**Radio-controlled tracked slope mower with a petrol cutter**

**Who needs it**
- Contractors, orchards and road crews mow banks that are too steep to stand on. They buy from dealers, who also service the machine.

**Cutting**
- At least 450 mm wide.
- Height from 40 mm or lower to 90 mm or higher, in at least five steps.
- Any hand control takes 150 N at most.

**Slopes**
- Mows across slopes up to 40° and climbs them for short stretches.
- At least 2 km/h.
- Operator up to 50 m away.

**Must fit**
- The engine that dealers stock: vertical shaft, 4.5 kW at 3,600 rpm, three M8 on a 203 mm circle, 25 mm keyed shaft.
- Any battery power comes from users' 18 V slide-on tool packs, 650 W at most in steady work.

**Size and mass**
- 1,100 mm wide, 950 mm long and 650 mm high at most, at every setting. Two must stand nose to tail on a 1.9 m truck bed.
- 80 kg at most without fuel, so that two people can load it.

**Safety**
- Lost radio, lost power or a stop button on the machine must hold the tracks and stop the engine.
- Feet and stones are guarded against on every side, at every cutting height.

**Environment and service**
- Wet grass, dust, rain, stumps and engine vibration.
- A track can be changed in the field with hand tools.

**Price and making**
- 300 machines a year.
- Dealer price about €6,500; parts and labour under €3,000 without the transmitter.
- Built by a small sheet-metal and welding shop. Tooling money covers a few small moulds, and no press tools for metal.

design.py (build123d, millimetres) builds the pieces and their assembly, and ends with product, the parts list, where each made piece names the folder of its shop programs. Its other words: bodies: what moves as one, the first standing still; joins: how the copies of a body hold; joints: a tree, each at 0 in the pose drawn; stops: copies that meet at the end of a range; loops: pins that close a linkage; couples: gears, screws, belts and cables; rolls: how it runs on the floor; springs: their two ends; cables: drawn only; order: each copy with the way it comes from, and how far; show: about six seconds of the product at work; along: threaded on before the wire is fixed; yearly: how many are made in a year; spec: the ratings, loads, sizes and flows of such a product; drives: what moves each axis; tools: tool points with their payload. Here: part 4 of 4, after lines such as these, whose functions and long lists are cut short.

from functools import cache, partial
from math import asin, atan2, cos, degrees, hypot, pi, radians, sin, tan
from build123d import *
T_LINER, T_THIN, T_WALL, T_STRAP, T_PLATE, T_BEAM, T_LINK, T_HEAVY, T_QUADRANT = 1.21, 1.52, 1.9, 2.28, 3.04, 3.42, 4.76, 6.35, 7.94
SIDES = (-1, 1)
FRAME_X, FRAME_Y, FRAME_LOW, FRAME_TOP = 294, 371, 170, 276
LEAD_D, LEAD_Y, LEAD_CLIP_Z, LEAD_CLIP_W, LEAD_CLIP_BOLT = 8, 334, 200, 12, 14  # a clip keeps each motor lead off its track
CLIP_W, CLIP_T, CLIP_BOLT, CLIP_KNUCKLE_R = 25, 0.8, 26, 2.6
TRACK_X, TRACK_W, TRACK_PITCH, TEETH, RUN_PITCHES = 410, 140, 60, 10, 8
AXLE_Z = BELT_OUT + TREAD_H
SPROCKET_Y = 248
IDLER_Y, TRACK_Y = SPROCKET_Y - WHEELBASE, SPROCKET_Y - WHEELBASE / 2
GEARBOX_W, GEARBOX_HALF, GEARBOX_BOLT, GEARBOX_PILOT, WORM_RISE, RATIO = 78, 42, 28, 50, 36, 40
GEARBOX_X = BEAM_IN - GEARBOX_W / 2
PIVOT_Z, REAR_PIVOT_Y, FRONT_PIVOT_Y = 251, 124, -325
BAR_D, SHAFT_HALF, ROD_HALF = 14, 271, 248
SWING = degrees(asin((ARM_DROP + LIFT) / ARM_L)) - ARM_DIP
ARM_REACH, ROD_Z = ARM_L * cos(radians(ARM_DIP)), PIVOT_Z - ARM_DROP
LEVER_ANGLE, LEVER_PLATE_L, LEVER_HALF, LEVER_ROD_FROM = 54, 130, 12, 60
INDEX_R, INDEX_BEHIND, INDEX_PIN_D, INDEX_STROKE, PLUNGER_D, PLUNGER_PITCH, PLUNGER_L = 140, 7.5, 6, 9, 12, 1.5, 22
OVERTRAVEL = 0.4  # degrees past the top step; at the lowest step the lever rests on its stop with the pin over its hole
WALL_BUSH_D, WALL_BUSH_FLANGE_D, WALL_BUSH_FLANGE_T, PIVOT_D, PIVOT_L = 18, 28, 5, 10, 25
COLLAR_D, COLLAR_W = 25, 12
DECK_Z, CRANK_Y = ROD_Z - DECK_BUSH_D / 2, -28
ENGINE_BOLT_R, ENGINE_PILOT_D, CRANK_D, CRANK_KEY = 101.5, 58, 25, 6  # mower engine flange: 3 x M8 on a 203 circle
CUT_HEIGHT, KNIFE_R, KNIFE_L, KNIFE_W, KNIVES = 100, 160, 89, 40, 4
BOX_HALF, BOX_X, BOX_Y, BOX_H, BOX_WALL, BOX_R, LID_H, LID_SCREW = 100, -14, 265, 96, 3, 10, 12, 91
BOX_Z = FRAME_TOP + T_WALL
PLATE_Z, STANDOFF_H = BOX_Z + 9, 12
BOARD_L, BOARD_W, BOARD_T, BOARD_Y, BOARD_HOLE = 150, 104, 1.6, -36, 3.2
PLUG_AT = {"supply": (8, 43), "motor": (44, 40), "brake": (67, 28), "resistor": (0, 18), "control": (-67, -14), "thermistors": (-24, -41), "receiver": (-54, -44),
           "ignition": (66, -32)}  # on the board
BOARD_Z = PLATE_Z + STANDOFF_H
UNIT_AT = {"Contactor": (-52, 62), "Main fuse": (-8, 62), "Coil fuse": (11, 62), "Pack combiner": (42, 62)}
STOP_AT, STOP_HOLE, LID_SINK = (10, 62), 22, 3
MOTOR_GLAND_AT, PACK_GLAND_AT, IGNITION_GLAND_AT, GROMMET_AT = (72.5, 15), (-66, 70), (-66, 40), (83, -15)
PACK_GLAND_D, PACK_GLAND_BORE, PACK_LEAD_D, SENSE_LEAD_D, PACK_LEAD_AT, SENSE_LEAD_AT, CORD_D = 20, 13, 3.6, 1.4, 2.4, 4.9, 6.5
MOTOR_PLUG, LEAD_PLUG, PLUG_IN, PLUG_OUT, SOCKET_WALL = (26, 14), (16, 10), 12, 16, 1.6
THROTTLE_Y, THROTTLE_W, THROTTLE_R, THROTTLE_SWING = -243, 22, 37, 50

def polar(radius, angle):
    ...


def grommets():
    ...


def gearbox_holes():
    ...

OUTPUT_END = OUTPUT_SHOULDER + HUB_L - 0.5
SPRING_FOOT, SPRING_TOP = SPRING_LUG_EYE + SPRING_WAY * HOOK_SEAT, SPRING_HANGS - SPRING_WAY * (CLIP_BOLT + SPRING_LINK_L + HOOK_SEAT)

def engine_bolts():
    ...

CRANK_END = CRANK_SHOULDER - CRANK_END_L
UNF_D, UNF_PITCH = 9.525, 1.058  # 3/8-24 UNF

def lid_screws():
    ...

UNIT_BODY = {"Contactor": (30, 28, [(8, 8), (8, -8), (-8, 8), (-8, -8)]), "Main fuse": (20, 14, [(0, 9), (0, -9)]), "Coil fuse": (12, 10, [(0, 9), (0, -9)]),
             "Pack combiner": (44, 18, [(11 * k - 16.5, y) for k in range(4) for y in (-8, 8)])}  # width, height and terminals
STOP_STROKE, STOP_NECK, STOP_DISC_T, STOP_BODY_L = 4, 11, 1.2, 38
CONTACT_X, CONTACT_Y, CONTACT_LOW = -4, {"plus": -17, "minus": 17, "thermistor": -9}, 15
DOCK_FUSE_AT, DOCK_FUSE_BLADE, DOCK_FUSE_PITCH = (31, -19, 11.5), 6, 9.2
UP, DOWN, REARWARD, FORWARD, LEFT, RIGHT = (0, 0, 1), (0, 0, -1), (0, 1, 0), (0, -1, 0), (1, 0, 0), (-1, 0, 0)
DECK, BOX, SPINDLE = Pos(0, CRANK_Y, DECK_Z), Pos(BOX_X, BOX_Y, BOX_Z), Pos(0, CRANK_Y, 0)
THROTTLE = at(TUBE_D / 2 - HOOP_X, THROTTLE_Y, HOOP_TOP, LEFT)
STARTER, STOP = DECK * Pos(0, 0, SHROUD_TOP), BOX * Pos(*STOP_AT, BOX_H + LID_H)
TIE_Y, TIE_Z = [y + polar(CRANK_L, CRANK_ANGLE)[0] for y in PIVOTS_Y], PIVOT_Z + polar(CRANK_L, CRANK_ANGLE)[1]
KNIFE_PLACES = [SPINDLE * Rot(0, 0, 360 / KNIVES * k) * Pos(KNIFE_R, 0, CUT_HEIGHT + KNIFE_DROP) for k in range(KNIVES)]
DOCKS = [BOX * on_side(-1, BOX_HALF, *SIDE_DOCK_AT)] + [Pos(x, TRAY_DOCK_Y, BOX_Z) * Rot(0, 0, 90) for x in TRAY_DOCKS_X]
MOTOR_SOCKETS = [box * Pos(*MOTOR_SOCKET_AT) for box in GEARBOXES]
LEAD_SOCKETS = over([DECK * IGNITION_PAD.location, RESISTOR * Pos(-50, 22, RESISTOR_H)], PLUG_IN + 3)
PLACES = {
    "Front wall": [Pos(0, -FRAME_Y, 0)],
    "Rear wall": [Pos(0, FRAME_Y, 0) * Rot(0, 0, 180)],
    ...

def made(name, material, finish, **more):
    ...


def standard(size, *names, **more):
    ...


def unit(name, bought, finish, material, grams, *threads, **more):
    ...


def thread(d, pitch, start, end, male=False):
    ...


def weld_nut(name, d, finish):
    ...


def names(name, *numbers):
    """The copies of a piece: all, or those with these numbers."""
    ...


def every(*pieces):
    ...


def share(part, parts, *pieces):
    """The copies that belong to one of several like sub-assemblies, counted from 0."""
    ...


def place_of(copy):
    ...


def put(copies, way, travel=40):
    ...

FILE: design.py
def fit(copies, travel=40, sense=1):
    """Steps for copies that go in along their own axes, those that lie alike together."""
    steps = {}
    for copy in copies:
        way = tuple(round(sense * v, 4) + 0 for v in place_of(copy).z_axis.direction)
        steps.setdefault((copy.rsplit("-", 1)[0], way), []).append(copy)
    return [step for (_, way), alike in steps.items() for step in put(alike, way, travel)]


def group(name, steps, way, travel):
    return [{"group": name, "steps": steps}] + put(["@" + name], way, travel)


def first(*copies):
    return [{"put": list(copies)}]


def joined(how, copies, partners):
    """Each copy with its partner; a single partner takes them all."""
    return [[copy, partners if isinstance(partners, str) else partners[k], how] for k, copy in enumerate(copies)]


STEEL, S355, RED, BLACK, ZINC = "mild steel S235", "structural steel S355", "#c8282a paint", "black paint", "zinc steel"
ENGINE = "petrol engine, four-stroke mower motor 173 cc, vertical shaft, 4.5 kW at 3600 rpm, recoil start, stop switch at the end of the throttle's travel"
GEARMOTOR = "worm gearbox 40:1 with DC motor 18 V 250 W 2800 rpm and spring-applied brake 18 V 0.4 A 1.5 N m"
BEARING = "ball bearing 6203-2RS, 17 x 40 x 12"
DOCK = "dock for 18 V slide-on tool pack, with latch, blade fuse 40 A, thermistor contact and charge gauge"
PLUNGER = "spring index plunger M12x1.5, pin 6 x 9"
RESISTOR_UNIT = "braking resistor 2.2 ohm 200 W, aluminium housed, with thermal cut-out and socket"
PACK_GLAND_UNIT = "cable gland M20x1.5 with six-hole insert"
THROTTLE_UNIT = "throttle lever with friction pivot for Bowden cable"
STOP_UNIT = "emergency stop button 22 mm, latching, 2 NC contacts 6 A"
ENGINE_PARTS = ["Engine block", "Engine shroud", "Recoil starter", "Starter grip", "Fuel tank", "Fuel cap", "Air cleaner", "Carburettor", "Valve cover", "Muffler",
                "Muffler guard", "Oil filler", "Plug cap", "Engine screw", "Float bowl", "Breather hose"]
GEARMOTOR_PARTS = ["Gearbox case", "Gearbox output", "Output bearing", "Output seal", "Gearbox cap", "Motor case", "Motor rotor", "Rotor bearing", "Motor brake", "Motor socket"]
DOCK_PARTS = ["Pack dock", "Dock insert", "Dock contact", "Dock fuse", "Dock gauge"]

PIECES = {
    **made("Front wall", S355, RED), **made("Rear wall", S355, RED), **made("Right wall", S355, RED), **made("Left wall", S355, RED),
    **made("Wall liner", STEEL, RED), **made("Wall arch", STEEL, RED), **made("Lever bracket", STEEL, RED), **made("Tray", S355, RED),
    **made("End skirt", "rubber EPDM", "#3c3f43 rubber"), **made("Side skirt", "rubber EPDM", "#3c3f43 rubber"),
    **made("End strip", "aluminium 5052-H32", "aluminium"), **made("Side strip", "aluminium 5052-H32", "aluminium"),
    **made("Right hoop", STEEL, BLACK), **made("Left hoop", STEEL, BLACK), **made("Cross tube", STEEL, BLACK), **made("Corner angle", STEEL, BLACK),
    **made("Shelf", S355, BLACK), **made("Shelf post", "aluminium 6061-T6", "aluminium"),
    **made("Hanger", S355, BLACK), **made("Right beam", S355, ZINC), **made("Left beam", S355, ZINC), **made("Motor plate", STEEL, BLACK),
    **made("Hub boss", STEEL, ZINC), **made("Hub flange", STEEL, ZINC), **made("End washer", "free-cutting steel 11SMnPb30", ZINC),
    **made("Sprocket", "PA6-GF30", "black plastic"), **made("Idler", "PA6-GF30", "black plastic"),
    **made("Idler spacer", "free-cutting steel 11SMnPb30", ZINC), **made("Idler axle", "steel C45", ZINC), **made("Tension block", STEEL, ZINC),
    **made("Guide bracket", STEEL, ZINC), **made("Guide rod", S355, ZINC), **made("Sprocket cover", S355, BLACK),
    **made("Lift shaft", S355, ZINC), **made("Lift arm", STEEL, ZINC), **made("Lever plate", S355, ZINC), **made("Lever rod", S355, ZINC),
    **made("Front crank", STEEL, ZINC), **made("Tie bar", STEEL, ZINC), **made("Tie bush", "phosphor bronze", "bronze"), **made("Quadrant", STEEL, ZINC), **made("Deck rod", S355, ZINC),
    **made("Wall bush", "acetal (POM)", "black plastic"), **made("Deck bush", "acetal (POM)", "black plastic"), **made("Saddle", STEEL, ZINC),
    **made("Spring link", STEEL, ZINC), **made("Spring lug", STEEL, BLACK), **made("Lift spring", "stainless steel 304", "stainless steel"),
    **made("Deck plate", S355, BLACK), **made("Deck doubler", S355, BLACK), **made("Deck ring", S355, BLACK), **made("Deck rim", S355, BLACK), **made("Deck rib", S355, BLACK),
    **made("Blade adapter", "steel C45", ZINC), **made("Carrier", S355, ZINC), **made("Cutter washer", "alloy steel 42CrMo4", "blackened steel"),
    **made("Knife", "alloy steel 42CrMo4", "blackened steel"), **made("Knife bush", "case-hardening steel 16MnCr5", "blackened steel"),
    **made("Mounting plate", "aluminium 5052-H32", "aluminium"), **made("Controller board", "FR4", "green"),
    # Outside the control box, every screw without a lock nut is set with medium threadlocker.
    **standard("ISO4017 M6x10", "Saddle bolt", "Quadrant bolt"), **standard("ISO4017 M6x12", "Clip bolt", "Cover bolt"),
    **standard("ISO4017 M8x16", "Cage bolt", "Hanger bolt", "Carrier bolt"), **standard("ISO4017 M8x20", "End bolt", "Rod bolt"),
    **standard("ISO4017 M8x25", "Engine bolt"), **standard("ISO4017 M8x40", "Tension screw"),
    **standard("ISO4017 M10x25", "Knife bolt"), **standard("ISO4017 M10x45", "Axle bolt"),
    **standard("ISO4762 M5x40", "Throttle screw", finish="blackened steel"), **standard("ISO4762 M6x10", "Tray screw"),
    **standard("ISO4762 M6x16", "Gearbox screw", "Guide screw", "Tie screw", finish="blackened steel"), **standard("ISO4762 M6x30", "Hub screw", finish=ZINC), **standard("ISO4762 M6x55", "Shelf screw"),
    **standard("STUD M6x16", "Beam stud", finish=ZINC), **standard("STUD M4x10", "Resistor stud", finish=ZINC), **standard("ISO4026 M6x6", "Collar screw"), **standard("ISO2338 8x32", "Stop pin"),
    **standard("ISO7045 M3x8", "Board screw"), **standard("ISO7045 M4x8", "Holder screw", "Unit screw", "Lead clip screw"), **standard("ISO7045 M4x12", "Dock screw"),
    **standard("ISO7045 M4x16", "Side dock screw"), **standard("ISO7045 M4x20", "Lid screw"), **standard("ISO7045 M5x10", "Skirt screw"), **standard("ISO7045 M5x16", "Box screw"),
    **standard("ISO4032 M4", "Resistor nut"), **standard("ISO4032 M8", "Tension nut"), **standard("ISO4035 M12x1.5", "Plunger nut"),
    **standard("ISO10511 M4", "Side dock nut"), **standard("ISO7040 M6", "Hub nut", "Clip nut", "Beam nut"), **standard("ISO7040 M10", "Knife nut"),
    **standard("ISO7089 M6", "Hub washer"), **standard("ISO7089 M8", "Cage washer", "Hanger washer", "Rod washer", "Engine washer"), **standard("ISO7089 M10", "Axle washer"),
    **standard("CLINCH M4", "Holder nut", "Unit nut", "Dock nut", "Lead clip nut"), **standard("CLINCH M5", "Skirt nut", "Box nut"), **standard("CLINCH M6", "Saddle nut"),
    **standard("STANDOFF M3x12", "Standoff"),
    **standard("GLAND M16", "Gland", finish="black plastic"),  # the rubber sleeves that close on the leads are not drawn
    **standard("SWITCH rocker", "Main switch"),  # the splash-proof kind
    **weld_nut("Weld nut M8", 8, RED), **weld_nut("Weld nut M6", 6, RED), **weld_nut("Guide nut", 6, ZINC), **weld_nut("Cover nut", 6, ZINC),
    **unit("Gland seal", "sealing washer 16 x 20 x 1", "black rubber", "rubber NBR", 0.2), **unit("Switch seal", "panel gasket for rocker switch 19 x 13", "black rubber", "rubber NBR", 0.2),
    **unit("Lead clip", "P-clip 8 x 12 for M4", "black plastic", "PA6", 1),
    **unit("Gland nut", "gland lock nut M16x1.5", "black plastic", "PA6", 1, thread(16, 1.5, (0, 0, 0), (0, 0, 4.5))),
    **unit("Pack gland", PACK_GLAND_UNIT, "black plastic", "PA6", 9, thread(PACK_GLAND_D, 1.5, (0, 0, 0), (0, 0, -8), True)),
    **unit("Pack gland insert", PACK_GLAND_UNIT, "black rubber", "rubber NBR", 1), **unit("Pack gland seal", "sealing washer 20 x 24 x 1", "black rubber", "rubber NBR", 0.2),
    **unit("Pack gland nut", "gland lock nut M20x1.5", "black plastic", "PA6", 1, thread(PACK_GLAND_D, 1.5, (0, 0, 0), (0, 0, 4.5))),
    **unit("Pivot screw", "shoulder screw ISO 7379 10x25 M8", "blackened steel", "steel", 30, thread(8, 1.25, (0, 0, -PIVOT_L), (0, 0, -PIVOT_L - 13), True)),
    **unit("Centre bolt", "blade bolt 3/8-24 UNF x 1 3/4, grade 8", ZINC, "steel", 33, thread(UNF_D, UNF_PITCH, (0, 0, 0), (0, 0, -44.5), True)),
    **unit("Output key", "parallel key DIN 6885 A 5x5x28", "steel", "steel", 5), **unit("Crank key", "parallel key DIN 6885 A 6x6x36", "steel", "steel", 10),
    **unit("Collar", "shaft collar DIN 705 A 14", ZINC, "steel", 30, thread(6, 1, (BAR_D / 2, 0, COLLAR_W / 2), (COLLAR_D / 2, 0, COLLAR_W / 2))),
    **unit("Tube clip", "hinged pipe clip 22 x 25", "stainless steel", "stainless steel", 20, flexible=True),
    **unit("Lever grip", "tapered lever grip 24 x 70, push fit 12", "black plastic", "TPE", 20), **unit("Tube plug", "ribbed tube plug 22 x 1.5", "black plastic", "TPE", 2),
    **unit("Plunger body", PLUNGER, ZINC, "steel", 14, thread(PLUNGER_D, PLUNGER_PITCH, (0, 0, 0), (0, 0, PLUNGER_L - 5), True)), **unit("Plunger pin", PLUNGER, ZINC, "steel", 18),
    **unit("Idler bearing outer", BEARING, "steel", "steel", 42), **unit("Idler bearing inner", BEARING, "steel", "steel", 23),
    **unit("Track", "rubber track 140 x 60 x 26, corded", "#2b2c2e rubber", "rubber NR", 3500),
    **unit("Gearbox case", GEARMOTOR, "aluminium", "aluminium", 800,
           *[thread(6, 1, (side * GEARBOX_W / 2, u, v), (side * (GEARBOX_W / 2 - 16), u, v)) for side in SIDES for u, v, d in gearbox_holes()[1:]]),
    **unit("Gearbox output", GEARMOTOR, "steel", "steel", 680, thread(8, 1.25, (0, 0, OUTPUT_END), (0, 0, OUTPUT_END - 20))),
    **unit("Output bearing", GEARMOTOR, "steel", "steel", 69), **unit("Output seal", GEARMOTOR, "black rubber", "rubber NBR", 12),
    **unit("Gearbox cap", GEARMOTOR, "black rubber", "rubber NBR", 12), **unit("Motor case", GEARMOTOR, BLACK, "steel", 950),
    **unit("Motor rotor", GEARMOTOR, "copper", "steel", 900), **unit("Rotor bearing", GEARMOTOR, "steel", "steel", 19), **unit("Motor brake", GEARMOTOR, BLACK, "steel", 300),
    **unit("Motor socket", GEARMOTOR, "black plastic", "PA6", 30), **unit("Motor plug", "keyed plug IP67, 2 poles 40 A and 2 poles 5 A", "black plastic", "PA6", 18),
    **unit("Lead plug", "keyed plug IP67, 2 poles 13 A", "black plastic", "PA6", 6),
    **unit("Engine block", ENGINE, "#8d8985 paint", "aluminium", 5400, *[thread(8, 1.25, (x, y, 0), (x, y, 26)) for x, y in engine_bolts()]),
    **unit("Crankshaft", ENGINE, "steel", "steel", 4000, thread(UNF_D, UNF_PITCH, (0, 0, CRANK_END), (0, 0, CRANK_END + 32))),
    **unit("Engine shroud", ENGINE, "#262729 plastic", "PP", 600), **unit("Recoil starter", ENGINE, "#262729 paint", "steel", 550),
    **unit("Starter grip", ENGINE, "#262729 plastic", "PP", 30), **unit("Fuel tank", ENGINE, "#262729 plastic", "HDPE", 400),
    **unit("Fuel cap", ENGINE, "#262729 plastic", "HDPE", 35), **unit("Air cleaner", ENGINE, "#262729 plastic", "PP", 280),
    **unit("Carburettor", ENGINE, "aluminium", "aluminium", 225), **unit("Float bowl", ENGINE, "brass", "brass", 35), **unit("Valve cover", ENGINE, ZINC, "steel", 140),
    **unit("Muffler", ENGINE, "blackened steel", "steel", 550), **unit("Muffler guard", ENGINE, BLACK, "steel", 200),
    **unit("Oil filler", ENGINE, "black plastic", "PA6", 45), **unit("Plug cap", ENGINE, "black rubber", "silicone", 15), **unit("Engine screw", ENGINE, ZINC, "steel", 5),
    **unit("Breather hose", ENGINE, "black rubber", "rubber NBR", 4), **unit("Ignition relay", "ignition relay, coil 5 V, normally closed contact 5 A, potted, with socket", "black plastic", "PA6", 20),
    **unit("Throttle housing", THROTTLE_UNIT, "#3a3c40 plastic", "PA6", 60, thread(5, 0.8, (0, 0, 0), (0, 0, THROTTLE_W))),
    **unit("Throttle lever", THROTTLE_UNIT, "#e0402f plastic", "PA6", 45), **unit("Throttle clamp screw", THROTTLE_UNIT, ZINC, "steel", 4),
    **unit("Control box", "stock enclosure IP65 200 x 200 x 108, base", "#77787a plastic", "PC V0", 460,
           *[thread(4, 0.7, (x, y, BOX_H), (x, y, BOX_H - 14)) for x, y in lid_screws()]),
    **unit("Box lid", "lid for stock enclosure 200 x 200", "#b4b5b7 plastic", "PC V0", 170),
    **unit("Lid gasket", "foam gasket for stock enclosure 200 x 200", "black rubber", "foam", 1), **unit("Stop button seal", "sealing washer 22 x 27 x 1", "black rubber", "rubber NBR", 0.3),
    **unit("Contactor", "power relay 18 V coil 1.6 W, contact 70 A, with coil diode", "black plastic", "PBT", 45),
    **unit("Main fuse", "bolt-in fuse 70 A 32 V in holder", "black plastic", "PA6", 25), **unit("Coil fuse", "blade fuse 3 A 32 V in holder", "black plastic", "PA6", 8),
    **unit("Pack combiner", "battery combiner, three inputs with ideal diodes, 18 V 80 A", "black plastic", "epoxy", 50),
    **unit("Brake resistor", RESISTOR_UNIT, BLACK, "aluminium", 450), **unit("Resistor socket", RESISTOR_UNIT, "black plastic", "PPS-GF40", 5),
    **unit("Receiver", "radio receiver 2.4 GHz 5 V 0.1 A, with failsafe", "black plastic", "ABS", 12),
    **unit("Stop button body", STOP_UNIT, "#d9cf52 plastic", "PA6", 35, thread(22, 1.5, (0, 0, 0), (0, 0, -STOP_BODY_L), True)), **unit("Stop button bezel", STOP_UNIT, "chrome", "zinc", 10),
    **unit("Stop button nut", "panel nut M22x1.5", "black plastic", "PA6", 2, thread(22, 1.5, (0, 0, 0), (0, 0, 5))), **unit("Stop button knob", STOP_UNIT, "#e0403c plastic", "PC", 12),
    **unit("Grommet", "rubber grommet 12 x 8", "black rubber", "rubber EPDM", 1),
    **unit("Pack dock", DOCK, "#17607a plastic", "PA6", 95), **unit("Dock insert", DOCK, "#e09a35 plastic", "PA6", 8),
    **unit("Dock contact", DOCK, "brass", "brass", 4), **unit("Dock fuse", DOCK, "orange plastic", "PA6", 2), **unit("Dock gauge", DOCK, "#a9adb0 plastic", "PC", 2),
    **unit("Battery pack", "lithium-ion tool battery pack 18 V 6 Ah with protection and thermistor", "black plastic", "PC", 670),
    **unit("Pack holder", "holder for spare 18 V slide-on tool pack, with rails and latch pocket", "#2b7396 plastic", "ABS", 38),
}

HANDS = ("right", "left")
LIFT_PARTS = ["Lift shaft", "Lift arm", "Pivot screw", "Deck rod", "Rod washer", "Rod bolt", "Collar", "Collar screw"]
MOVING = {
    "rear lift": share(0, 2, *LIFT_PARTS) + every("Lever plate", "Lever rod", "Lever grip", "Plunger body", "Plunger nut"),
    "front lift": share(1, 2, *LIFT_PARTS) + every("Front crank"),
    "tie": every("Tie bar", "Tie bush", "Tie screw"),
    "index pin": every("Plunger pin"),
    "deck": every("Deck plate", "Deck doubler", "Deck ring", "Deck rim", "Deck rib", "Spring lug", "Deck bush", "Saddle", "Saddle bolt", "Saddle nut", "Engine washer", "Engine bolt",
                  *ENGINE_PARTS, "Ignition relay") + names("Lead plug", 1),
    "cutter": every("Crankshaft", "Crank key", "Blade adapter", "Carrier", "Carrier bolt", "Cutter washer", "Centre bolt", "Knife bush", "Knife bolt", "Knife nut"),
    **{f"knife {k + 1}": names("Knife", k + 1) for k in range(KNIVES)},
    "throttle": every("Throttle lever"),
    "stop knob": every("Stop button knob"),
}
for k, hand in enumerate(HANDS):
    MOVING[f"{hand} sprocket"] = (share(k, 2, "Gearbox output", "Output key", "Hub boss", "Hub flange", "Sprocket", "Hub screw", "Hub washer", "Hub nut")
                                  + share(2 * k, 4, "End washer", "End bolt"))
    MOVING[f"{hand} idler"] = share(k, 2, "Idler", "Idler bearing outer")
    MOVING[f"{hand} rotor"] = share(k, 2, "Motor rotor")

WALLS = ["Front wall-1", "Rear wall-1", "Right wall-1", "Left wall-1"]
JOINS = (  # the welds are MAG fillets; the weld nuts are projection welded
    [[end, side, "weld"] for end in WALLS[:2] for side in WALLS[2:]] + joined("weld", names("Lever bracket"), WALLS[2])
    + joined("weld", every("Wall liner", "Wall arch"), 2 * WALLS[2:]) + joined("weld", names("Wall arch"), names("Wall liner"))
    + joined("press", names("Lead clip nut"), WALLS[2:]) + joined("press", names("Resistor stud"), WALLS[1])
    + joined("press", names("Beam stud"), 4 * ["Right beam-1"] + 4 * ["Left beam-1"]) + joined("weld", names("Guide nut"), 2 * ["Right beam-1"] + 2 * ["Left beam-1"])
    + joined("weld", names("Cover nut"), 2 * ["Right beam-1"] + 2 * ["Left beam-1"])
    + joined("weld", names("Weld nut M8"), [wall for wall in WALLS for _ in range(4)]) + joined("weld", names("Weld nut M6"), 3 * WALLS[1:2] + 2 * WALLS[3:])
    + joined("press", names("Skirt nut"), [wall for wall, count in zip(WALLS, (5, 5, 3, 3)) for _ in range(count)])
    + joined("weld", names("Cross tube"), "Right hoop-1") + joined("weld", names("Cross tube"), "Left hoop-1")
    + joined("weld", names("Corner angle"), 2 * ["Right hoop-1", "Left hoop-1"])
    + joined("press", names("Tube plug"), 2 * ["Right hoop-1", "Left hoop-1"])
    + joined("clamp", names("Tube clip"), ["Cross tube-1", "Left hoop-1"]) + joined("clamp", names("Tube clip"), ["Spring link-1", "Shelf-1"])
    + joined("weld", names("Hub flange"), names("Hub boss")) + joined("weld", names("Guide rod"), names("Guide bracket"))
    + joined("press", names("Idler bearing outer"), names("Idler", 1, 1, 2, 2))
    + joined("weld", every("Lift arm", "Lever plate", "Front crank"), names("Lift shaft", 1, 1, 2, 2, 1, 2))
    + [["Lever rod-1", "Lever plate-1", "weld"], ["Lever grip-1", "Lever rod-1", "press"]] + joined("press", names("Stop pin"), "Quadrant-1")
    + joined("weld", every("Deck doubler", "Deck ring", "Deck rib", "Spring lug"), "Deck plate-1") + joined("press", names("Saddle nut"), "Deck plate-1")
    + joined("weld", every("Deck rim", "Deck rib"), "Deck ring-1") + joined("weld", names("Deck rib"), "Deck doubler-1")
    + joined("press", names("Holder nut"), "Shelf-1") + joined("press", every("Box nut", "Dock nut"), "Tray-1")
    + joined("press", every("Standoff", "Unit nut"), "Mounting plate-1")
    + [["Lid gasket-1", "Box lid-1", "glue"], ["Receiver-1", "Control box-1", "glue"], ["Main switch-1", "Control box-1", "snap"],
       ["Ignition relay-1", "Engine block-1", "glue"]]  # gasket and receiver stick by adhesive tape, the relay by epoxy
    + joined("snap", every("Motor plug", "Lead plug"), every("Motor socket", "Ignition relay", "Resistor socket"))
    + joined("snap", names("Battery pack"), names("Pack dock", 2, 3)))


def hinge(name, on, moves, point, axis, **more):
    return {"name": name, "type": "hinge", "on": on, "moves": moves, "at": list(point), "axis": list(axis), **more}


JOINTS = [
    hinge("height", "frame", "rear lift", (0, REAR_PIVOT_Y, PIVOT_Z), LEFT, range=[-SWING, OVERTRAVEL], after={"index pin": INDEX_STROKE}, holds_by=["Plunger pin-1", "Quadrant-1"]),
    hinge("front lift", "frame", "front lift", (0, FRONT_PIVOT_Y, PIVOT_Z), LEFT),
    hinge("deck", "rear lift", "deck", (0, REAR_PIVOT_Y + ARM_REACH, ROD_Z), LEFT),
    hinge("tie", "rear lift", "tie", (-SHAFT_HALF, TIE_Y[0], TIE_Z), LEFT),
    {"name": "index pin", "type": "slide", "on": "rear lift", "moves": "index pin", "at": list(PLACES["Plunger pin"][0].position), "axis": list(LEFT),
     "range": [0, INDEX_STROKE], "holds_by": ["Plunger pin-1", "Plunger body-1"]},  # the plunger's own spring keeps the pin in, and is not drawn
    hinge("cutter", "deck", "cutter", (0, CRANK_Y, DECK_Z), DOWN),
    *[hinge(f"knife {k + 1}", "cutter", f"knife {k + 1}", place.position, UP) for k, place in enumerate(KNIFE_PLACES)],
    hinge("throttle", "frame", "throttle", THROTTLE.position, LEFT, range=[0, THROTTLE_SWING], holds_by=["Throttle lever-1", "Throttle housing-1"]),
    {"name": "stop", "type": "slide", "on": "frame", "moves": "stop knob", "at": list(STOP.position), "axis": list(DOWN),
     "range": [0, STOP_STROKE], "holds_by": ["Stop button knob-1", "Stop button body-1"]},  # it latches when pressed; the twist that frees it is left out
]
COUPLES, DRIVES = [], [{"joint": "cutter", "by": ["Engine block-1", "Crankshaft-1"], "rated": 11.9, "peak": 12.5, "speed": 3600 * 6}]
for k, (hand, side) in enumerate(zip(HANDS, SIDES), 1):
    JOINTS += [hinge(f"{hand} sprocket", "frame", f"{hand} sprocket", (side * TRACK_X, SPROCKET_Y, AXLE_Z), LEFT),
               hinge(f"{hand} idler", "frame", f"{hand} idler", (side * TRACK_X, IDLER_Y, AXLE_Z), LEFT),
               hinge(f"{hand} rotor", "frame", f"{hand} rotor", (side * GEARBOX_X, SPROCKET_Y, AXLE_Z + WORM_RISE), REARWARD)]
    COUPLES += [{"follows": f"{hand} idler", "drive": f"{hand} sprocket", "between": [f"Idler-{k}", f"Sprocket-{k}"], "belt": f"Track-{k}"},
                {"follows": f"{hand} rotor", "drive": f"{hand} sprocket", "ratio": RATIO, "between": [f"Motor rotor-{k}", f"Gearbox output-{k}"], "unit": True}]
    # 0.85 N m x 40 x 0.72 = 24.5 N m; 70 rpm x 0.6 m a turn = 2.5 km/h. The worm can run back, so the brake holds the machine: 1.5 N m against 0.4 at 45 degrees
    DRIVES.append({"joint": f"{hand} sprocket", "by": [f"Motor case-{k}", f"Motor rotor-{k}"], "rated": 24.5, "peak": 45, "speed": 70 * 6, "brake": True})


def track_unit(k):
    """Steps for the beam of one side, with its hanger, axle and gearmotor."""
    out, inward, own = (SIDES[k], 0, 0), (-SIDES[k], 0, 0), partial(share, k, 2)
    return (first(("Right beam-1", "Left beam-1")[k]) + fit(own("Guide nut", "Cover nut"), 12) + put(own("Beam stud"), out, 20) + put(own("Hanger"), inward, 60) + fit(own("Beam nut"), 60)
            + put(own("Idler axle"), out) + put(own("Tension block"), inward) + fit(own("Axle washer")) + fit(own("Axle bolt"), 60)
            + put(own("Tension nut"), inward) + fit(own("Tension screw"), 50)
            + put(own(*GEARMOTOR_PARTS), inward, 150) + put(own("Motor plate"), out, 110) + fit(own("Gearbox screw")) + put(own("Output key"), REARWARD, 20))


def running_gear(k):
    """The track is laid round both wheels, and the three slide on together; then the guide is hooked in behind the lugs.

    In the field a track comes off with the guide, the sprocket's cover and the idler's one axle bolt: idler and axle then drop out of the slack loop.
    """
    hand, out, inward, own = HANDS[k], (SIDES[k], 0, 0), (-SIDES[k], 0, 0), partial(share, k, 2)
    sprocket = first(*own("Sprocket")) + group(f"{hand} hub", first(*own("Hub boss")) + fit(own("Hub flange")), out, 45) + fit(own("Hub screw", "Hub washer", "Hub nut"))
    idler = (first(*own("Idler")) + put(share(2 * k, 4, "Idler bearing outer", "Idler bearing inner"), inward) + put(own("Idler spacer"), out)
             + put(share(2 * k + 1, 4, "Idler bearing outer", "Idler bearing inner"), out))
    wheels = ([{"group": f"{hand} sprocket", "steps": sprocket}] + first(f"@{hand} sprocket") + group(f"{hand} idler", idler, FORWARD, 40)
              + [{"put": own("Track"), "in_place": "wound"}])
    guide = [{"group": f"{hand} guide", "steps": first(*own("Guide bracket")) + put(own("Guide rod"), DOWN)}, {"put": [f"@{hand} guide"], "path": [[0, 0, 27], [SIDES[k] * 140, 0, 0]]}]
    return (group(f"{hand} wheels", wheels, out, 110) + fit(own("End washer", "End bolt")) + guide + fit(own("Guide screw"), 20)
            + put(own("Sprocket cover"), out, 130) + fit(own("Cover bolt"), 20))


def lift_shaft(k, *more):
    right, left = share(k, 2, "Lift arm")
    return first(*share(k, 2, "Lift shaft")) + put([right], RIGHT) + put([left], LEFT) + [step for copy, way in more for step in put([copy], way)]


def deck_rod(k):
    return first(*share(k, 2, "Deck rod")) + fit(share(k, 2, "Collar"), 60, -1) + fit(share(k, 2, "Collar screw", "Deck bush"))


def wall_steps(wall, inward):
    """A wall takes its nuts and studs, and a side wall then its liner and arch, before the frame is welded."""
    def its(word):
        return [copy for copy, host, how in JOINS if host == wall and word in copy]

    return (first(wall) + [{"put": [nut], "path": [list(8 * place_of(nut).z_axis.direction), list(40 * Vector(inward))]} for nut in its("nut")] + fit(its("stud"), 20, -1)
            + [step for word, way in (("liner", inward), ("arch", DOWN)) for copy in its(word) for step in put([copy], way)])


FRAME_STEPS = (wall_steps(WALLS[2], LEFT) + group("front wall", wall_steps(WALLS[0], REARWARD), FORWARD, 40) + group("rear wall", wall_steps(WALLS[1], FORWARD), REARWARD, 40)
               + group("left wall", wall_steps(WALLS[3], RIGHT), LEFT, 40) + put(names("Lever bracket"), UP))
CUTTER_STEPS = first("Carrier-1") + put(names("Knife"), DOWN) + put(names("Knife bush"), DOWN) + fit(every("Knife bolt", "Knife nut"))
DECK_STEPS = (first("Deck plate-1") + fit(names("Saddle nut"), 12) + put(every("Deck doubler"), DOWN) + put(names("Deck rib", 1, 2), DOWN) + put(names("Deck rib", 3, 4), DOWN, 60)
              + put(every("Deck ring"), DOWN, 60) + put(every("Deck rim"), DOWN, 60) + put(every("Spring lug"), UP)
              + group("rear rod", deck_rod(0), UP, 60) + group("front rod", deck_rod(1), UP, 60) + fit(every("Saddle", "Saddle bolt"))
              + group("rear shaft", lift_shaft(0, ("Lever plate-1", RIGHT), ("Lever rod-1", LEFT)), UP, 90)
              + group("front shaft", lift_shaft(1, ("Front crank-1", RIGHT)), UP, 90) + fit(every("Rod washer", "Rod bolt"), 25)
              + put(names("Tie bar"), RIGHT) + fit(names("Tie bush"), 9) + fit(names("Tie screw"), 18)
              + put(every("Crankshaft", *ENGINE_PARTS), UP, 130) + fit(names("Ignition relay"), 20) + fit(every("Engine washer", "Engine bolt")) + put(names("Crank key"), LEFT, 20)
              + put(names("Blade adapter"), DOWN, 80) + group("cutter", CUTTER_STEPS, DOWN, 60) + fit(every("Carrier bolt", "Cutter washer", "Centre bolt"), 60))
CAGE_STEPS = (first("Right hoop-1") + put(names("Cross tube"), LEFT) + put(names("Left hoop"), LEFT)
              + put(names("Corner angle", 1, 3), LEFT) + put(names("Corner angle", 2, 4), RIGHT) + put(names("Tube plug"), DOWN))
PLATE_STEPS = (first("Mounting plate-1") + put(names("Standoff"), DOWN) + fit(names("Unit nut"), 12) + fit(every(*UNIT_AT, "Unit screw", "Controller board", "Board screw")))
BOX_STEPS = (first("Control box-1") + fit(names("Grommet"), 20, -1) + fit(every("Gland seal", "Pack gland seal", "Switch seal")) + fit(names("Gland", 1, 2)) + fit(names("Gland nut", 1, 2), 10) + group("power plate", PLATE_STEPS, UP, 110)
             + fit(names("Gland", 3)) + put(every("Pack gland", "Pack gland insert"), LEFT) + fit(names("Gland nut", 3) + names("Pack gland nut"), 10)
             + put(share(0, 3, *DOCK_PARTS), RIGHT) + fit(names("Side dock screw")) + fit(names("Side dock nut"), 10)
             + fit(every("Main switch", "Receiver"), 25))
LID_STEPS = (first("Box lid-1") + put(names("Lid gasket"), DOWN) + put(names("Stop button seal"), UP) + put(every("Stop button body", "Stop button bezel", "Stop button knob"), UP, 50)
             + fit(names("Stop button nut"), 50))
# Tray, box and docks are wired, closed and tried on the bench; on the machine they take four screws and four plugs.
ELECTRICS_STEPS = (first("Tray-1") + fit(every("Box nut", "Dock nut"), 12) + group("control box", BOX_STEPS, UP, 40) + fit(names("Box screw"), 110)
                   + put(share(1, 3, *DOCK_PARTS), UP) + put(share(2, 3, *DOCK_PARTS), UP) + fit(names("Dock screw"), 50) + group("lid", LID_STEPS, UP, 50) + fit(names("Lid screw")))
ORDER = (
    [{"group": "frame", "steps": FRAME_STEPS}, {"put": ["@frame"]}] + put(every("Brake resistor", "Resistor socket"), FORWARD) + fit(names("Resistor nut"), 20)
    + group("deck", DECK_STEPS, DOWN, 400) + fit(every("Wall bush", "Pivot screw"), 50)
    + group("quadrant", first("Quadrant-1") + fit(names("Stop pin")), (0, *polar(1, LEVER_ANGLE)), 260) + fit(names("Quadrant bolt"))
    + group("plunger", first("Plunger body-1", "Plunger pin-1") + fit(names("Plunger nut"), 30, -1), LEFT, 20) + fit(names("Lever grip"), 70)
    + fit(names("End skirt")) + put(names("Side skirt", 1), RIGHT) + put(names("Side skirt", 2), LEFT) + fit(every("End strip", "Side strip", "Skirt screw", "Lead clip", "Lead clip screw"), 30)
    + group("right track unit", track_unit(0), RIGHT, 80) + group("left track unit", track_unit(1), LEFT, 80) + fit(every("Hanger washer", "Hanger bolt"), 25)
    + running_gear(0) + running_gear(1)
    + group("electrics", ELECTRICS_STEPS, UP, 40) + fit(names("Tray screw")) + fit(every("Motor plug") + names("Lead plug", 1), PLUG_IN + 4)
    + [{"put": names("Lead plug", 2), "path": [[0, -165, 0], [0, 0, 200]]}]
    + group("cage", CAGE_STEPS, UP, 380) + fit(every("Cage washer", "Cage bolt"))
    + [{"put": names("Tube clip"), "in_place": "opened"}] + put(names("Spring link"), LEFT) + put(names("Shelf post"), UP)
    + group("shelf", first("Shelf-1") + fit(names("Holder nut"), 12) + fit(every("Pack holder", "Holder screw")), UP, 30) + fit(names("Shelf screw"), 70)
    + fit(every("Clip bolt", "Clip nut"), 20) + put(names("Lift spring"), LEFT)
    + put(every("Throttle housing", "Throttle lever", "Throttle clamp screw"), LEFT) + fit(names("Throttle screw"), 50) + put(names("Battery pack"), REARWARD, 100))


def cable(d, colour, points, on_deck=0):
    """A lead through these points; the last ones may ride on the deck."""
    points = [Vector(p) for p in points]
    ways = [(b - a).normalized() for a, b in zip(points, points[1:])]
    ways = [(a + b).normalized() for a, b in zip(ways[:1] + ways, ways + ways[-1:])]
    return {"d": d, "finish": f"{colour} rubber",
            "through": [["deck" if k >= len(points) - on_deck else "frame", list(p), list(way)] for k, (p, way) in enumerate(zip(points, ways))]}


def seen_from(place, *points):
    return [tuple((place * Pos(*point)).position) for point in points]


def in_box(*points):
    return seen_from(BOX, *points)


def on_board(name, shift=0, side=1, height=14.4):
    """The top of one of the board's terminals, in the box."""
    x, y = PLUG_AT[name]
    return side * x + shift, BOARD_Y + y, BOARD_Z + BOARD_T - BOX_Z + height


def on_stud(name, k):
    """The top of a power unit's terminal, in the box."""
    width, height, studs = UNIT_BODY[name]
    return UNIT_AT[name][0] + studs[k][0], UNIT_AT[name][1] + studs[k][1], PLATE_Z + T_THIN - BOX_Z + height + 6


def on_button(contact, end):
    return STOP_AT[0] + 5 * end, STOP_AT[1] + 5 * contact, BOX_H + LID_H - STOP_BODY_L


def down_to(x, y, z):
    return [(x, y, z + 12), (x, y, z + 4), (x, y, z)]


def bow(start, end, height=None, rise=4):
    """A lead that rises from one point and comes down on another, in a half circle or a flatter bow."""
    span, foot = Vector(end[0] - start[0], end[1] - start[1]), Vector(*start[:2], max(start[2], end[2]) + rise)
    return [start, *[tuple(foot + span * (1 - cos(k * pi / 6)) / 2 + Vector(UP) * (height or span.length / 2) * sin(k * pi / 6)) for k in range(7)], end]


def into_plug(socket):
    return seen_from(socket, *[(0, 0, PLUG_OUT + rise) for rise in (8, 0)])


POLES = {-1: "red", 1: "black"}


def motor_cables(side):
    """The four-core lead from a gland to a gearmotor's plug, its cores inside the box, and the gearmotor's own links from its socket to brushes and brake."""
    def handed(points):
        return [(side * u, v, w) for u, v, w in points]

    (y, z), clip_x, sag = MOTOR_GLAND_AT, FRAME_X + CLIP_T + LEAD_D / 2, 14 if side < 0 else 0
    outside = [(172, 340, 290 - sag / 3), (212, 342, 288 - sag), (250, 340, 289 - sag / 2), (274, 337, 290), (296, 335, 281), (305, LEAD_Y, 258), (clip_x + 1, LEAD_Y, 228),
               *[(clip_x, LEAD_Y, LEAD_CLIP_Z + k * LEAD_CLIP_W) for k in (1, 0, -1)], (302, LEAD_Y, 162)]
    lead = in_box(*handed([(x, y, z) for x in (90, 108, 126)])) + handed(outside) + into_plug(MOTOR_SOCKETS[side > 0])
    motor_cores = [(3.4, colour, [(90, y + 1.8 * pole, z - 1), (86, y + 1.8 * pole, z - 1), (76, y + 2 * pole - 2, z + 4), (72, y + 2 * pole - 10, z + 22), (68 + 3 * pole, 46, 58),
                                  (57 + 4 * pole, 26, 66), (47 + 4 * pole, 9, 60), *down_to(*on_board("motor", 3.75 * pole))]) for pole, colour in POLES.items()]
    brake_cores = [(1.8, colour, [(90, y + pole, z + 2.4), (86, y + pole, z + 3), (81, y + pole - 2, z + 8), (80, y + pole - 6, z + 16), (80 + pole, 50, 48), (72 + 2 * pole, 2, 57),
                                  *down_to(*on_board("brake", 2.5 * pole))]) for pole, colour in POLES.items()]
    to_brushes = [(288.6, 312, 103), (280, 311, 104.5), (269, 304, 114), (264, 286, 134), (264, 250, 145), (263, 204, 147), (262, 170, 149), (263, 140, 149), (267.6, 124, 149)]
    to_brake = [(GEARBOX_X, 306, z) for z in (115, 120)]
    return [cable(LEAD_D, "black", lead), *[cable(d, colour, in_box(*handed(points))) for d, colour, points in motor_cores + brake_cores],
            cable(4, "black", handed(to_brushes)), cable(3, "black", handed(to_brake))]


def fuse_blade(k):
    x, y, z = DOCK_FUSE_AT
    return [(x - DOCK_FUSE_BLADE - run, y + k * DOCK_FUSE_PITCH / 2, z) for run in (0, 4)]


def contact_foot(name, along=0):
    return CONTACT_X + along, CONTACT_Y[name], CONTACT_LOW


def fuse_link(dock):
    return cable(PACK_LEAD_D, "red", seen_from(dock, contact_foot("plus", 6), (9, -16, 12), *fuse_blade(1)[::-1]))


def pack_leads(k):
    """From a dock on the tray, through the gland, to the combiner and the board's thermistor input."""
    def through(dy, dz):
        y, z = PACK_GLAND_AT[0] + dy, PACK_GLAND_AT[1] + dz
        return [(146 + 60 * k, y, z - 4 * (k + 1)), *[(x, y, z) for x in (130, 124, 108, 92, 86)]]

    def out(y, z):
        return [(-34, y, z), (-48, y, z), (-64, y, z + 5), (-74, y - 1, z + 18), (-77, y + 1, z + 40)]

    starts = {-1: [*fuse_blade(-1), (0, -22, 8), (-18, -6, 8)], 1: [contact_foot("minus"), (-12, 13, 10), (-23, 5, 9)]}
    leads = [cable(PACK_LEAD_D, colour, seen_from(DOCKS[k + 1], *starts[pole], *out(2 * pole, 9))
                   + in_box(*through(PACK_LEAD_AT * pole, PACK_LEAD_AT * SIDES[k]), (72, 2 * pole - 59, 70 + 3 * k), (62 + 4 * k + 2 * pole, -42, 74 + 4 * k), (50 + 11 * k + 2 * pole, 10, 76), (48 + 11 * k, 50 + 8 * pole, 66),
                            *down_to(*on_stud("Pack combiner", 4 + 2 * k + (pole > 0))))) for pole, colour in POLES.items()]
    return leads + [cable(SENSE_LEAD_D, "yellow", seen_from(DOCKS[k + 1], contact_foot("thermistor"), (-14, -4, 13), *out(0, 12.1))
                          + in_box(*through(0, SENSE_LEAD_AT * SIDES[k]), (20, -72, 70), (5 * k - 18, -76, 60), *down_to(*on_board("thermistors", 5 * k))))]


def side_dock_leads():
    """From the dock on the box, through a grommet in the box's floor, to the combiner and the board's thermistor input."""
    def under_box(shift, z, dx, dy):
        x, y = grommets()[0][0] + dx, grommets()[0][1] + dy
        return (seen_from(DOCKS[0], *[(CONTACT_X + shift, v, z) for v in (34, 46)])
                + in_box((-112, 13 + shift, -8), (-114, y + 11, -18), (-99, y + 1, -21), (x - 4, y, -15), (x, y, -4), (x, y, 6), (x, y, 24)))

    starts = {-1: [*fuse_blade(-1), (6, -18, 6), (-5, 6, 5)], 1: [contact_foot("minus"), (-3, 22, 8.5)]}
    leads = [cable(PACK_LEAD_D, colour, seen_from(DOCKS[0], *starts[pole]) + under_box(2 * pole, 5, 0, 2 * pole)
                   + in_box((-76, 2 * pole - 12, 62), (-40, 2 * pole, 84), (10, 24 + 4 * pole, 86), (34, 52 + 7 * pole, 68), *down_to(*on_stud("Pack combiner", 2 + (pole > 0)))))
             for pole, colour in POLES.items()]
    return leads + [cable(SENSE_LEAD_D, "yellow", seen_from(DOCKS[0], contact_foot("thermistor"), (CONTACT_X, 4, 9)) + under_box(0, 8.1, 2.9, 0)
                          + in_box((-74, -24, 56), (-38, -66, 64), *down_to(*on_board("thermistors", -5))))]


def ignition_cables():
    """Two cores in the box, and a loop to the engine's plug, 320 long where the lowest cut needs 220."""
    y, z = IGNITION_GLAND_AT
    cores = [cable(1.8, colour, in_box((90, y + pole, z), (85, y + pole, z + 2), *bow((82, y + pole, z), on_board("ignition", 2.5 * pole), rise=8)[1:])) for pole, colour in POLES.items()]
    loop = [(134, 193, 318), (154, 177, 317), (192, 168, 312), (220, 158, 304), (233, 136, 297), (227, 113, 293), (206, 101, 294), (126, 94, 338), (112, 84, 342)]
    return cores + [cable(CORD_D, "black", in_box(*[(x, y, z) for x in (90, 108, 126)]) + loop + into_plug(LEAD_SOCKETS[0]), 4)]

# Packs, 18 V: each dock -> its own 40 A fuse -> an ideal diode in the Pack combiner. No pack can feed another, and an empty dock is dead. Each pack's thermistor goes to J12.
# Motor rail, 36 A at full climb and 64 A at most, 10 mm2: Pack combiner -> Main fuse 70 A -> Contactor -> board J1; the minus runs straight to J9.
# Right motor: bridge with driver U1, J2, 2 x 2.5 mm2 through the right gland to its plug. Left motor: U2, J3, the left gland. 17.4 A each; each driver holds its motor to 32 A.
# Downhill the motors raise the motor rail, and at 23 V the chopper switches the Brake resistor on at J10: 240 W, against 190 W at 45 degrees. The packs take nothing back.
# Control rail, 18 V 1.1 A: Main fuse -> Coil fuse 3 A -> Main switch -> both contacts of the Stop button. The motors cannot feed it.
#   One contact feeds the Contactor's coil, which the board closes at J11.2 once it has precharged the motor rail.
#   The other feeds J11.1, and from there the brakes (0.4 A each, J7 and J8, two more cores of each motor's lead) and the 5 V regulator.
#   5 V 0.3 A: microcontroller, by J5 the Ignition relay's coil and, by J4, the Receiver, whose pulses come back on the same lead.
# So switch or button closes the brakes, puts the bridges to sleep and stops the engine even while the motors generate or the Contactor sticks.
# Engine: the Ignition relay on the engine lets go on loss of power or signal, or when its lead breaks, and grounds the ignition. The throttle is a Bowden cable, and at its end works the engine's own stop switch.
# In the box the leads end in ferrules and, on the studs, in ring lugs 8 wide, which pass the glands and are not drawn
CABLES = [
    *motor_cables(-1), *motor_cables(1), *pack_leads(0), *pack_leads(1), *side_dock_leads(), *[fuse_link(dock) for dock in DOCKS], *ignition_cables(),
    cable(5.5, "red", in_box(*bow(on_stud("Pack combiner", 1), on_stud("Main fuse", 0), rise=6))),
    cable(5.5, "red", in_box(*bow(on_stud("Main fuse", 1), on_stud("Contactor", 1)))),
    cable(5.5, "red", in_box(*bow(on_stud("Contactor", 0), on_board("supply", side=-1, height=13), 26, 8))),
    cable(5.5, "black", in_box(*bow(on_stud("Pack combiner", 0), on_board("supply", height=13)))),
    cable(CORD_D, "black", in_box(*bow(on_board("resistor"), (*grommets()[1], 30), 28)[:-1], *[(*grommets()[1], z) for z in (20, 6, -4)])
          + [(74, 254, 260), (90, 263, 251), (114, 277, 250)] + into_plug(LEAD_SOCKETS[1])),
    cable(1.8, "red", in_box(*bow(on_stud("Main fuse", 1), on_stud("Coil fuse", 1), rise=1))),
    cable(1.8, "red", in_box(*down_to(*on_stud("Coil fuse", 0))[::-1], (18, 72, 50), (32, 72, 61), (43, 76, 65), (47, 83, 66))),
    *[cable(1.8, "red", in_box((53, 83, 66), (50, 75, 64), (38, 64 + 5 * contact, 57), (21, 62 + 5 * contact, 58), on_button(contact, 1))) for contact in SIDES],
    cable(1.8, "red", in_box(on_button(1, -1), (0, 70, 62), (-34, 80, 66), (-55, 73, 65), *down_to(*on_stud("Contactor", 2)))),
    cable(1.8, "red", in_box(on_button(-1, -1), (2, 52, 61), (-20, 16, 52), (-58, -40, 58), *down_to(*on_board("control", 2.5)))),
    cable(1.8, "black", in_box(*bow(on_stud("Contactor", 3), on_board("control", -2.5), 28))),
    cable(3, "black", in_box((-50, -90, 76), (-54, -90, 75.5), (-62, -88, 70), (-64, -85, 61), (-59, -82, 51), *down_to(*on_board("receiver", height=7)))),
    cable(5, "#4a4b4e", [(-286, -149, 442), (-285, -110, 434), (-281, -20, 417), (-276, 62, 378), (-256, 92, 348), (-215, 116, 330), (-150, 122, 312), (-80, 100, 305), (-46, 69, 305)], 2),
]

product = {
    "name": "Radio-controlled tracked slope mower",
    "yearly": 300,
    "pieces": PIECES,
    "bodies": {"frame": [], **MOVING},
    "joins": JOINS,
    "joints": JOINTS,
    "stops": [{"joint": "height", "at": OVERTRAVEL, "between": ["Lever rod-1", "Stop pin-1"]},
              {"joint": "height", "at": -SWING, "between": ["Lever rod-1", "Stop pin-2"]}],
    "loops": [{"between": ["deck", "front lift"], "at": [0, FRONT_PIVOT_Y + ARM_REACH, ROD_Z], "axis": list(LEFT)},
              {"between": ["tie", "front lift"], "at": [-SHAFT_HALF, TIE_Y[1], TIE_Z], "axis": list(LEFT)}],
    "couples": COUPLES,
    "drives": DRIVES,
    "tools": [{"on": "Carrier-1", "at": [0, CRANK_Y, CUT_HEIGHT], "payload_kg": 0}],
    "rolls": {"along": list(FORWARD), "wheels": [[f"{hand} sprocket", f"Sprocket-{k}"] for k, hand in enumerate(HANDS, 1)]},
    "springs": [{"copy": "Lift spring-1", "from": ["deck", list(SPRING_FOOT)], "to": ["frame", list(SPRING_TOP)]}],
    "cables": CABLES,
    "order": ORDER,
    "show": [{"move": {"index pin": INDEX_STROKE}, "seconds": 0.3}, {"move": {"height": -SWING}, "seconds": 1}, {"move": {"index pin": 0, "throttle": THROTTLE_SWING}, "seconds": 0.4},
             {"move": {"roll": 600, "cutter": 2160}, "seconds": 2.4, "steady": True}, {"move": {"roll": 0, "cutter": 3600}, "seconds": 1.6, "steady": True},
             {"move": {"index pin": INDEX_STROKE, "throttle": 0}, "seconds": 0.3}, {"move": {"height": 0}, "seconds": 0.8}, {"move": {"index pin": 0}, "seconds": 0.2}],
    "spec": {"size": [960, 750, 520], "grams": 66000, "volts": 18, "watts": 650, "mates": [["Deck plate-1", f"PCD {2 * ENGINE_BOLT_R:g}"]],
             "loads": [{"joint": "height", "newtons": 150}, {"joint": "right sprocket", "newton_metres": 45}]},
}
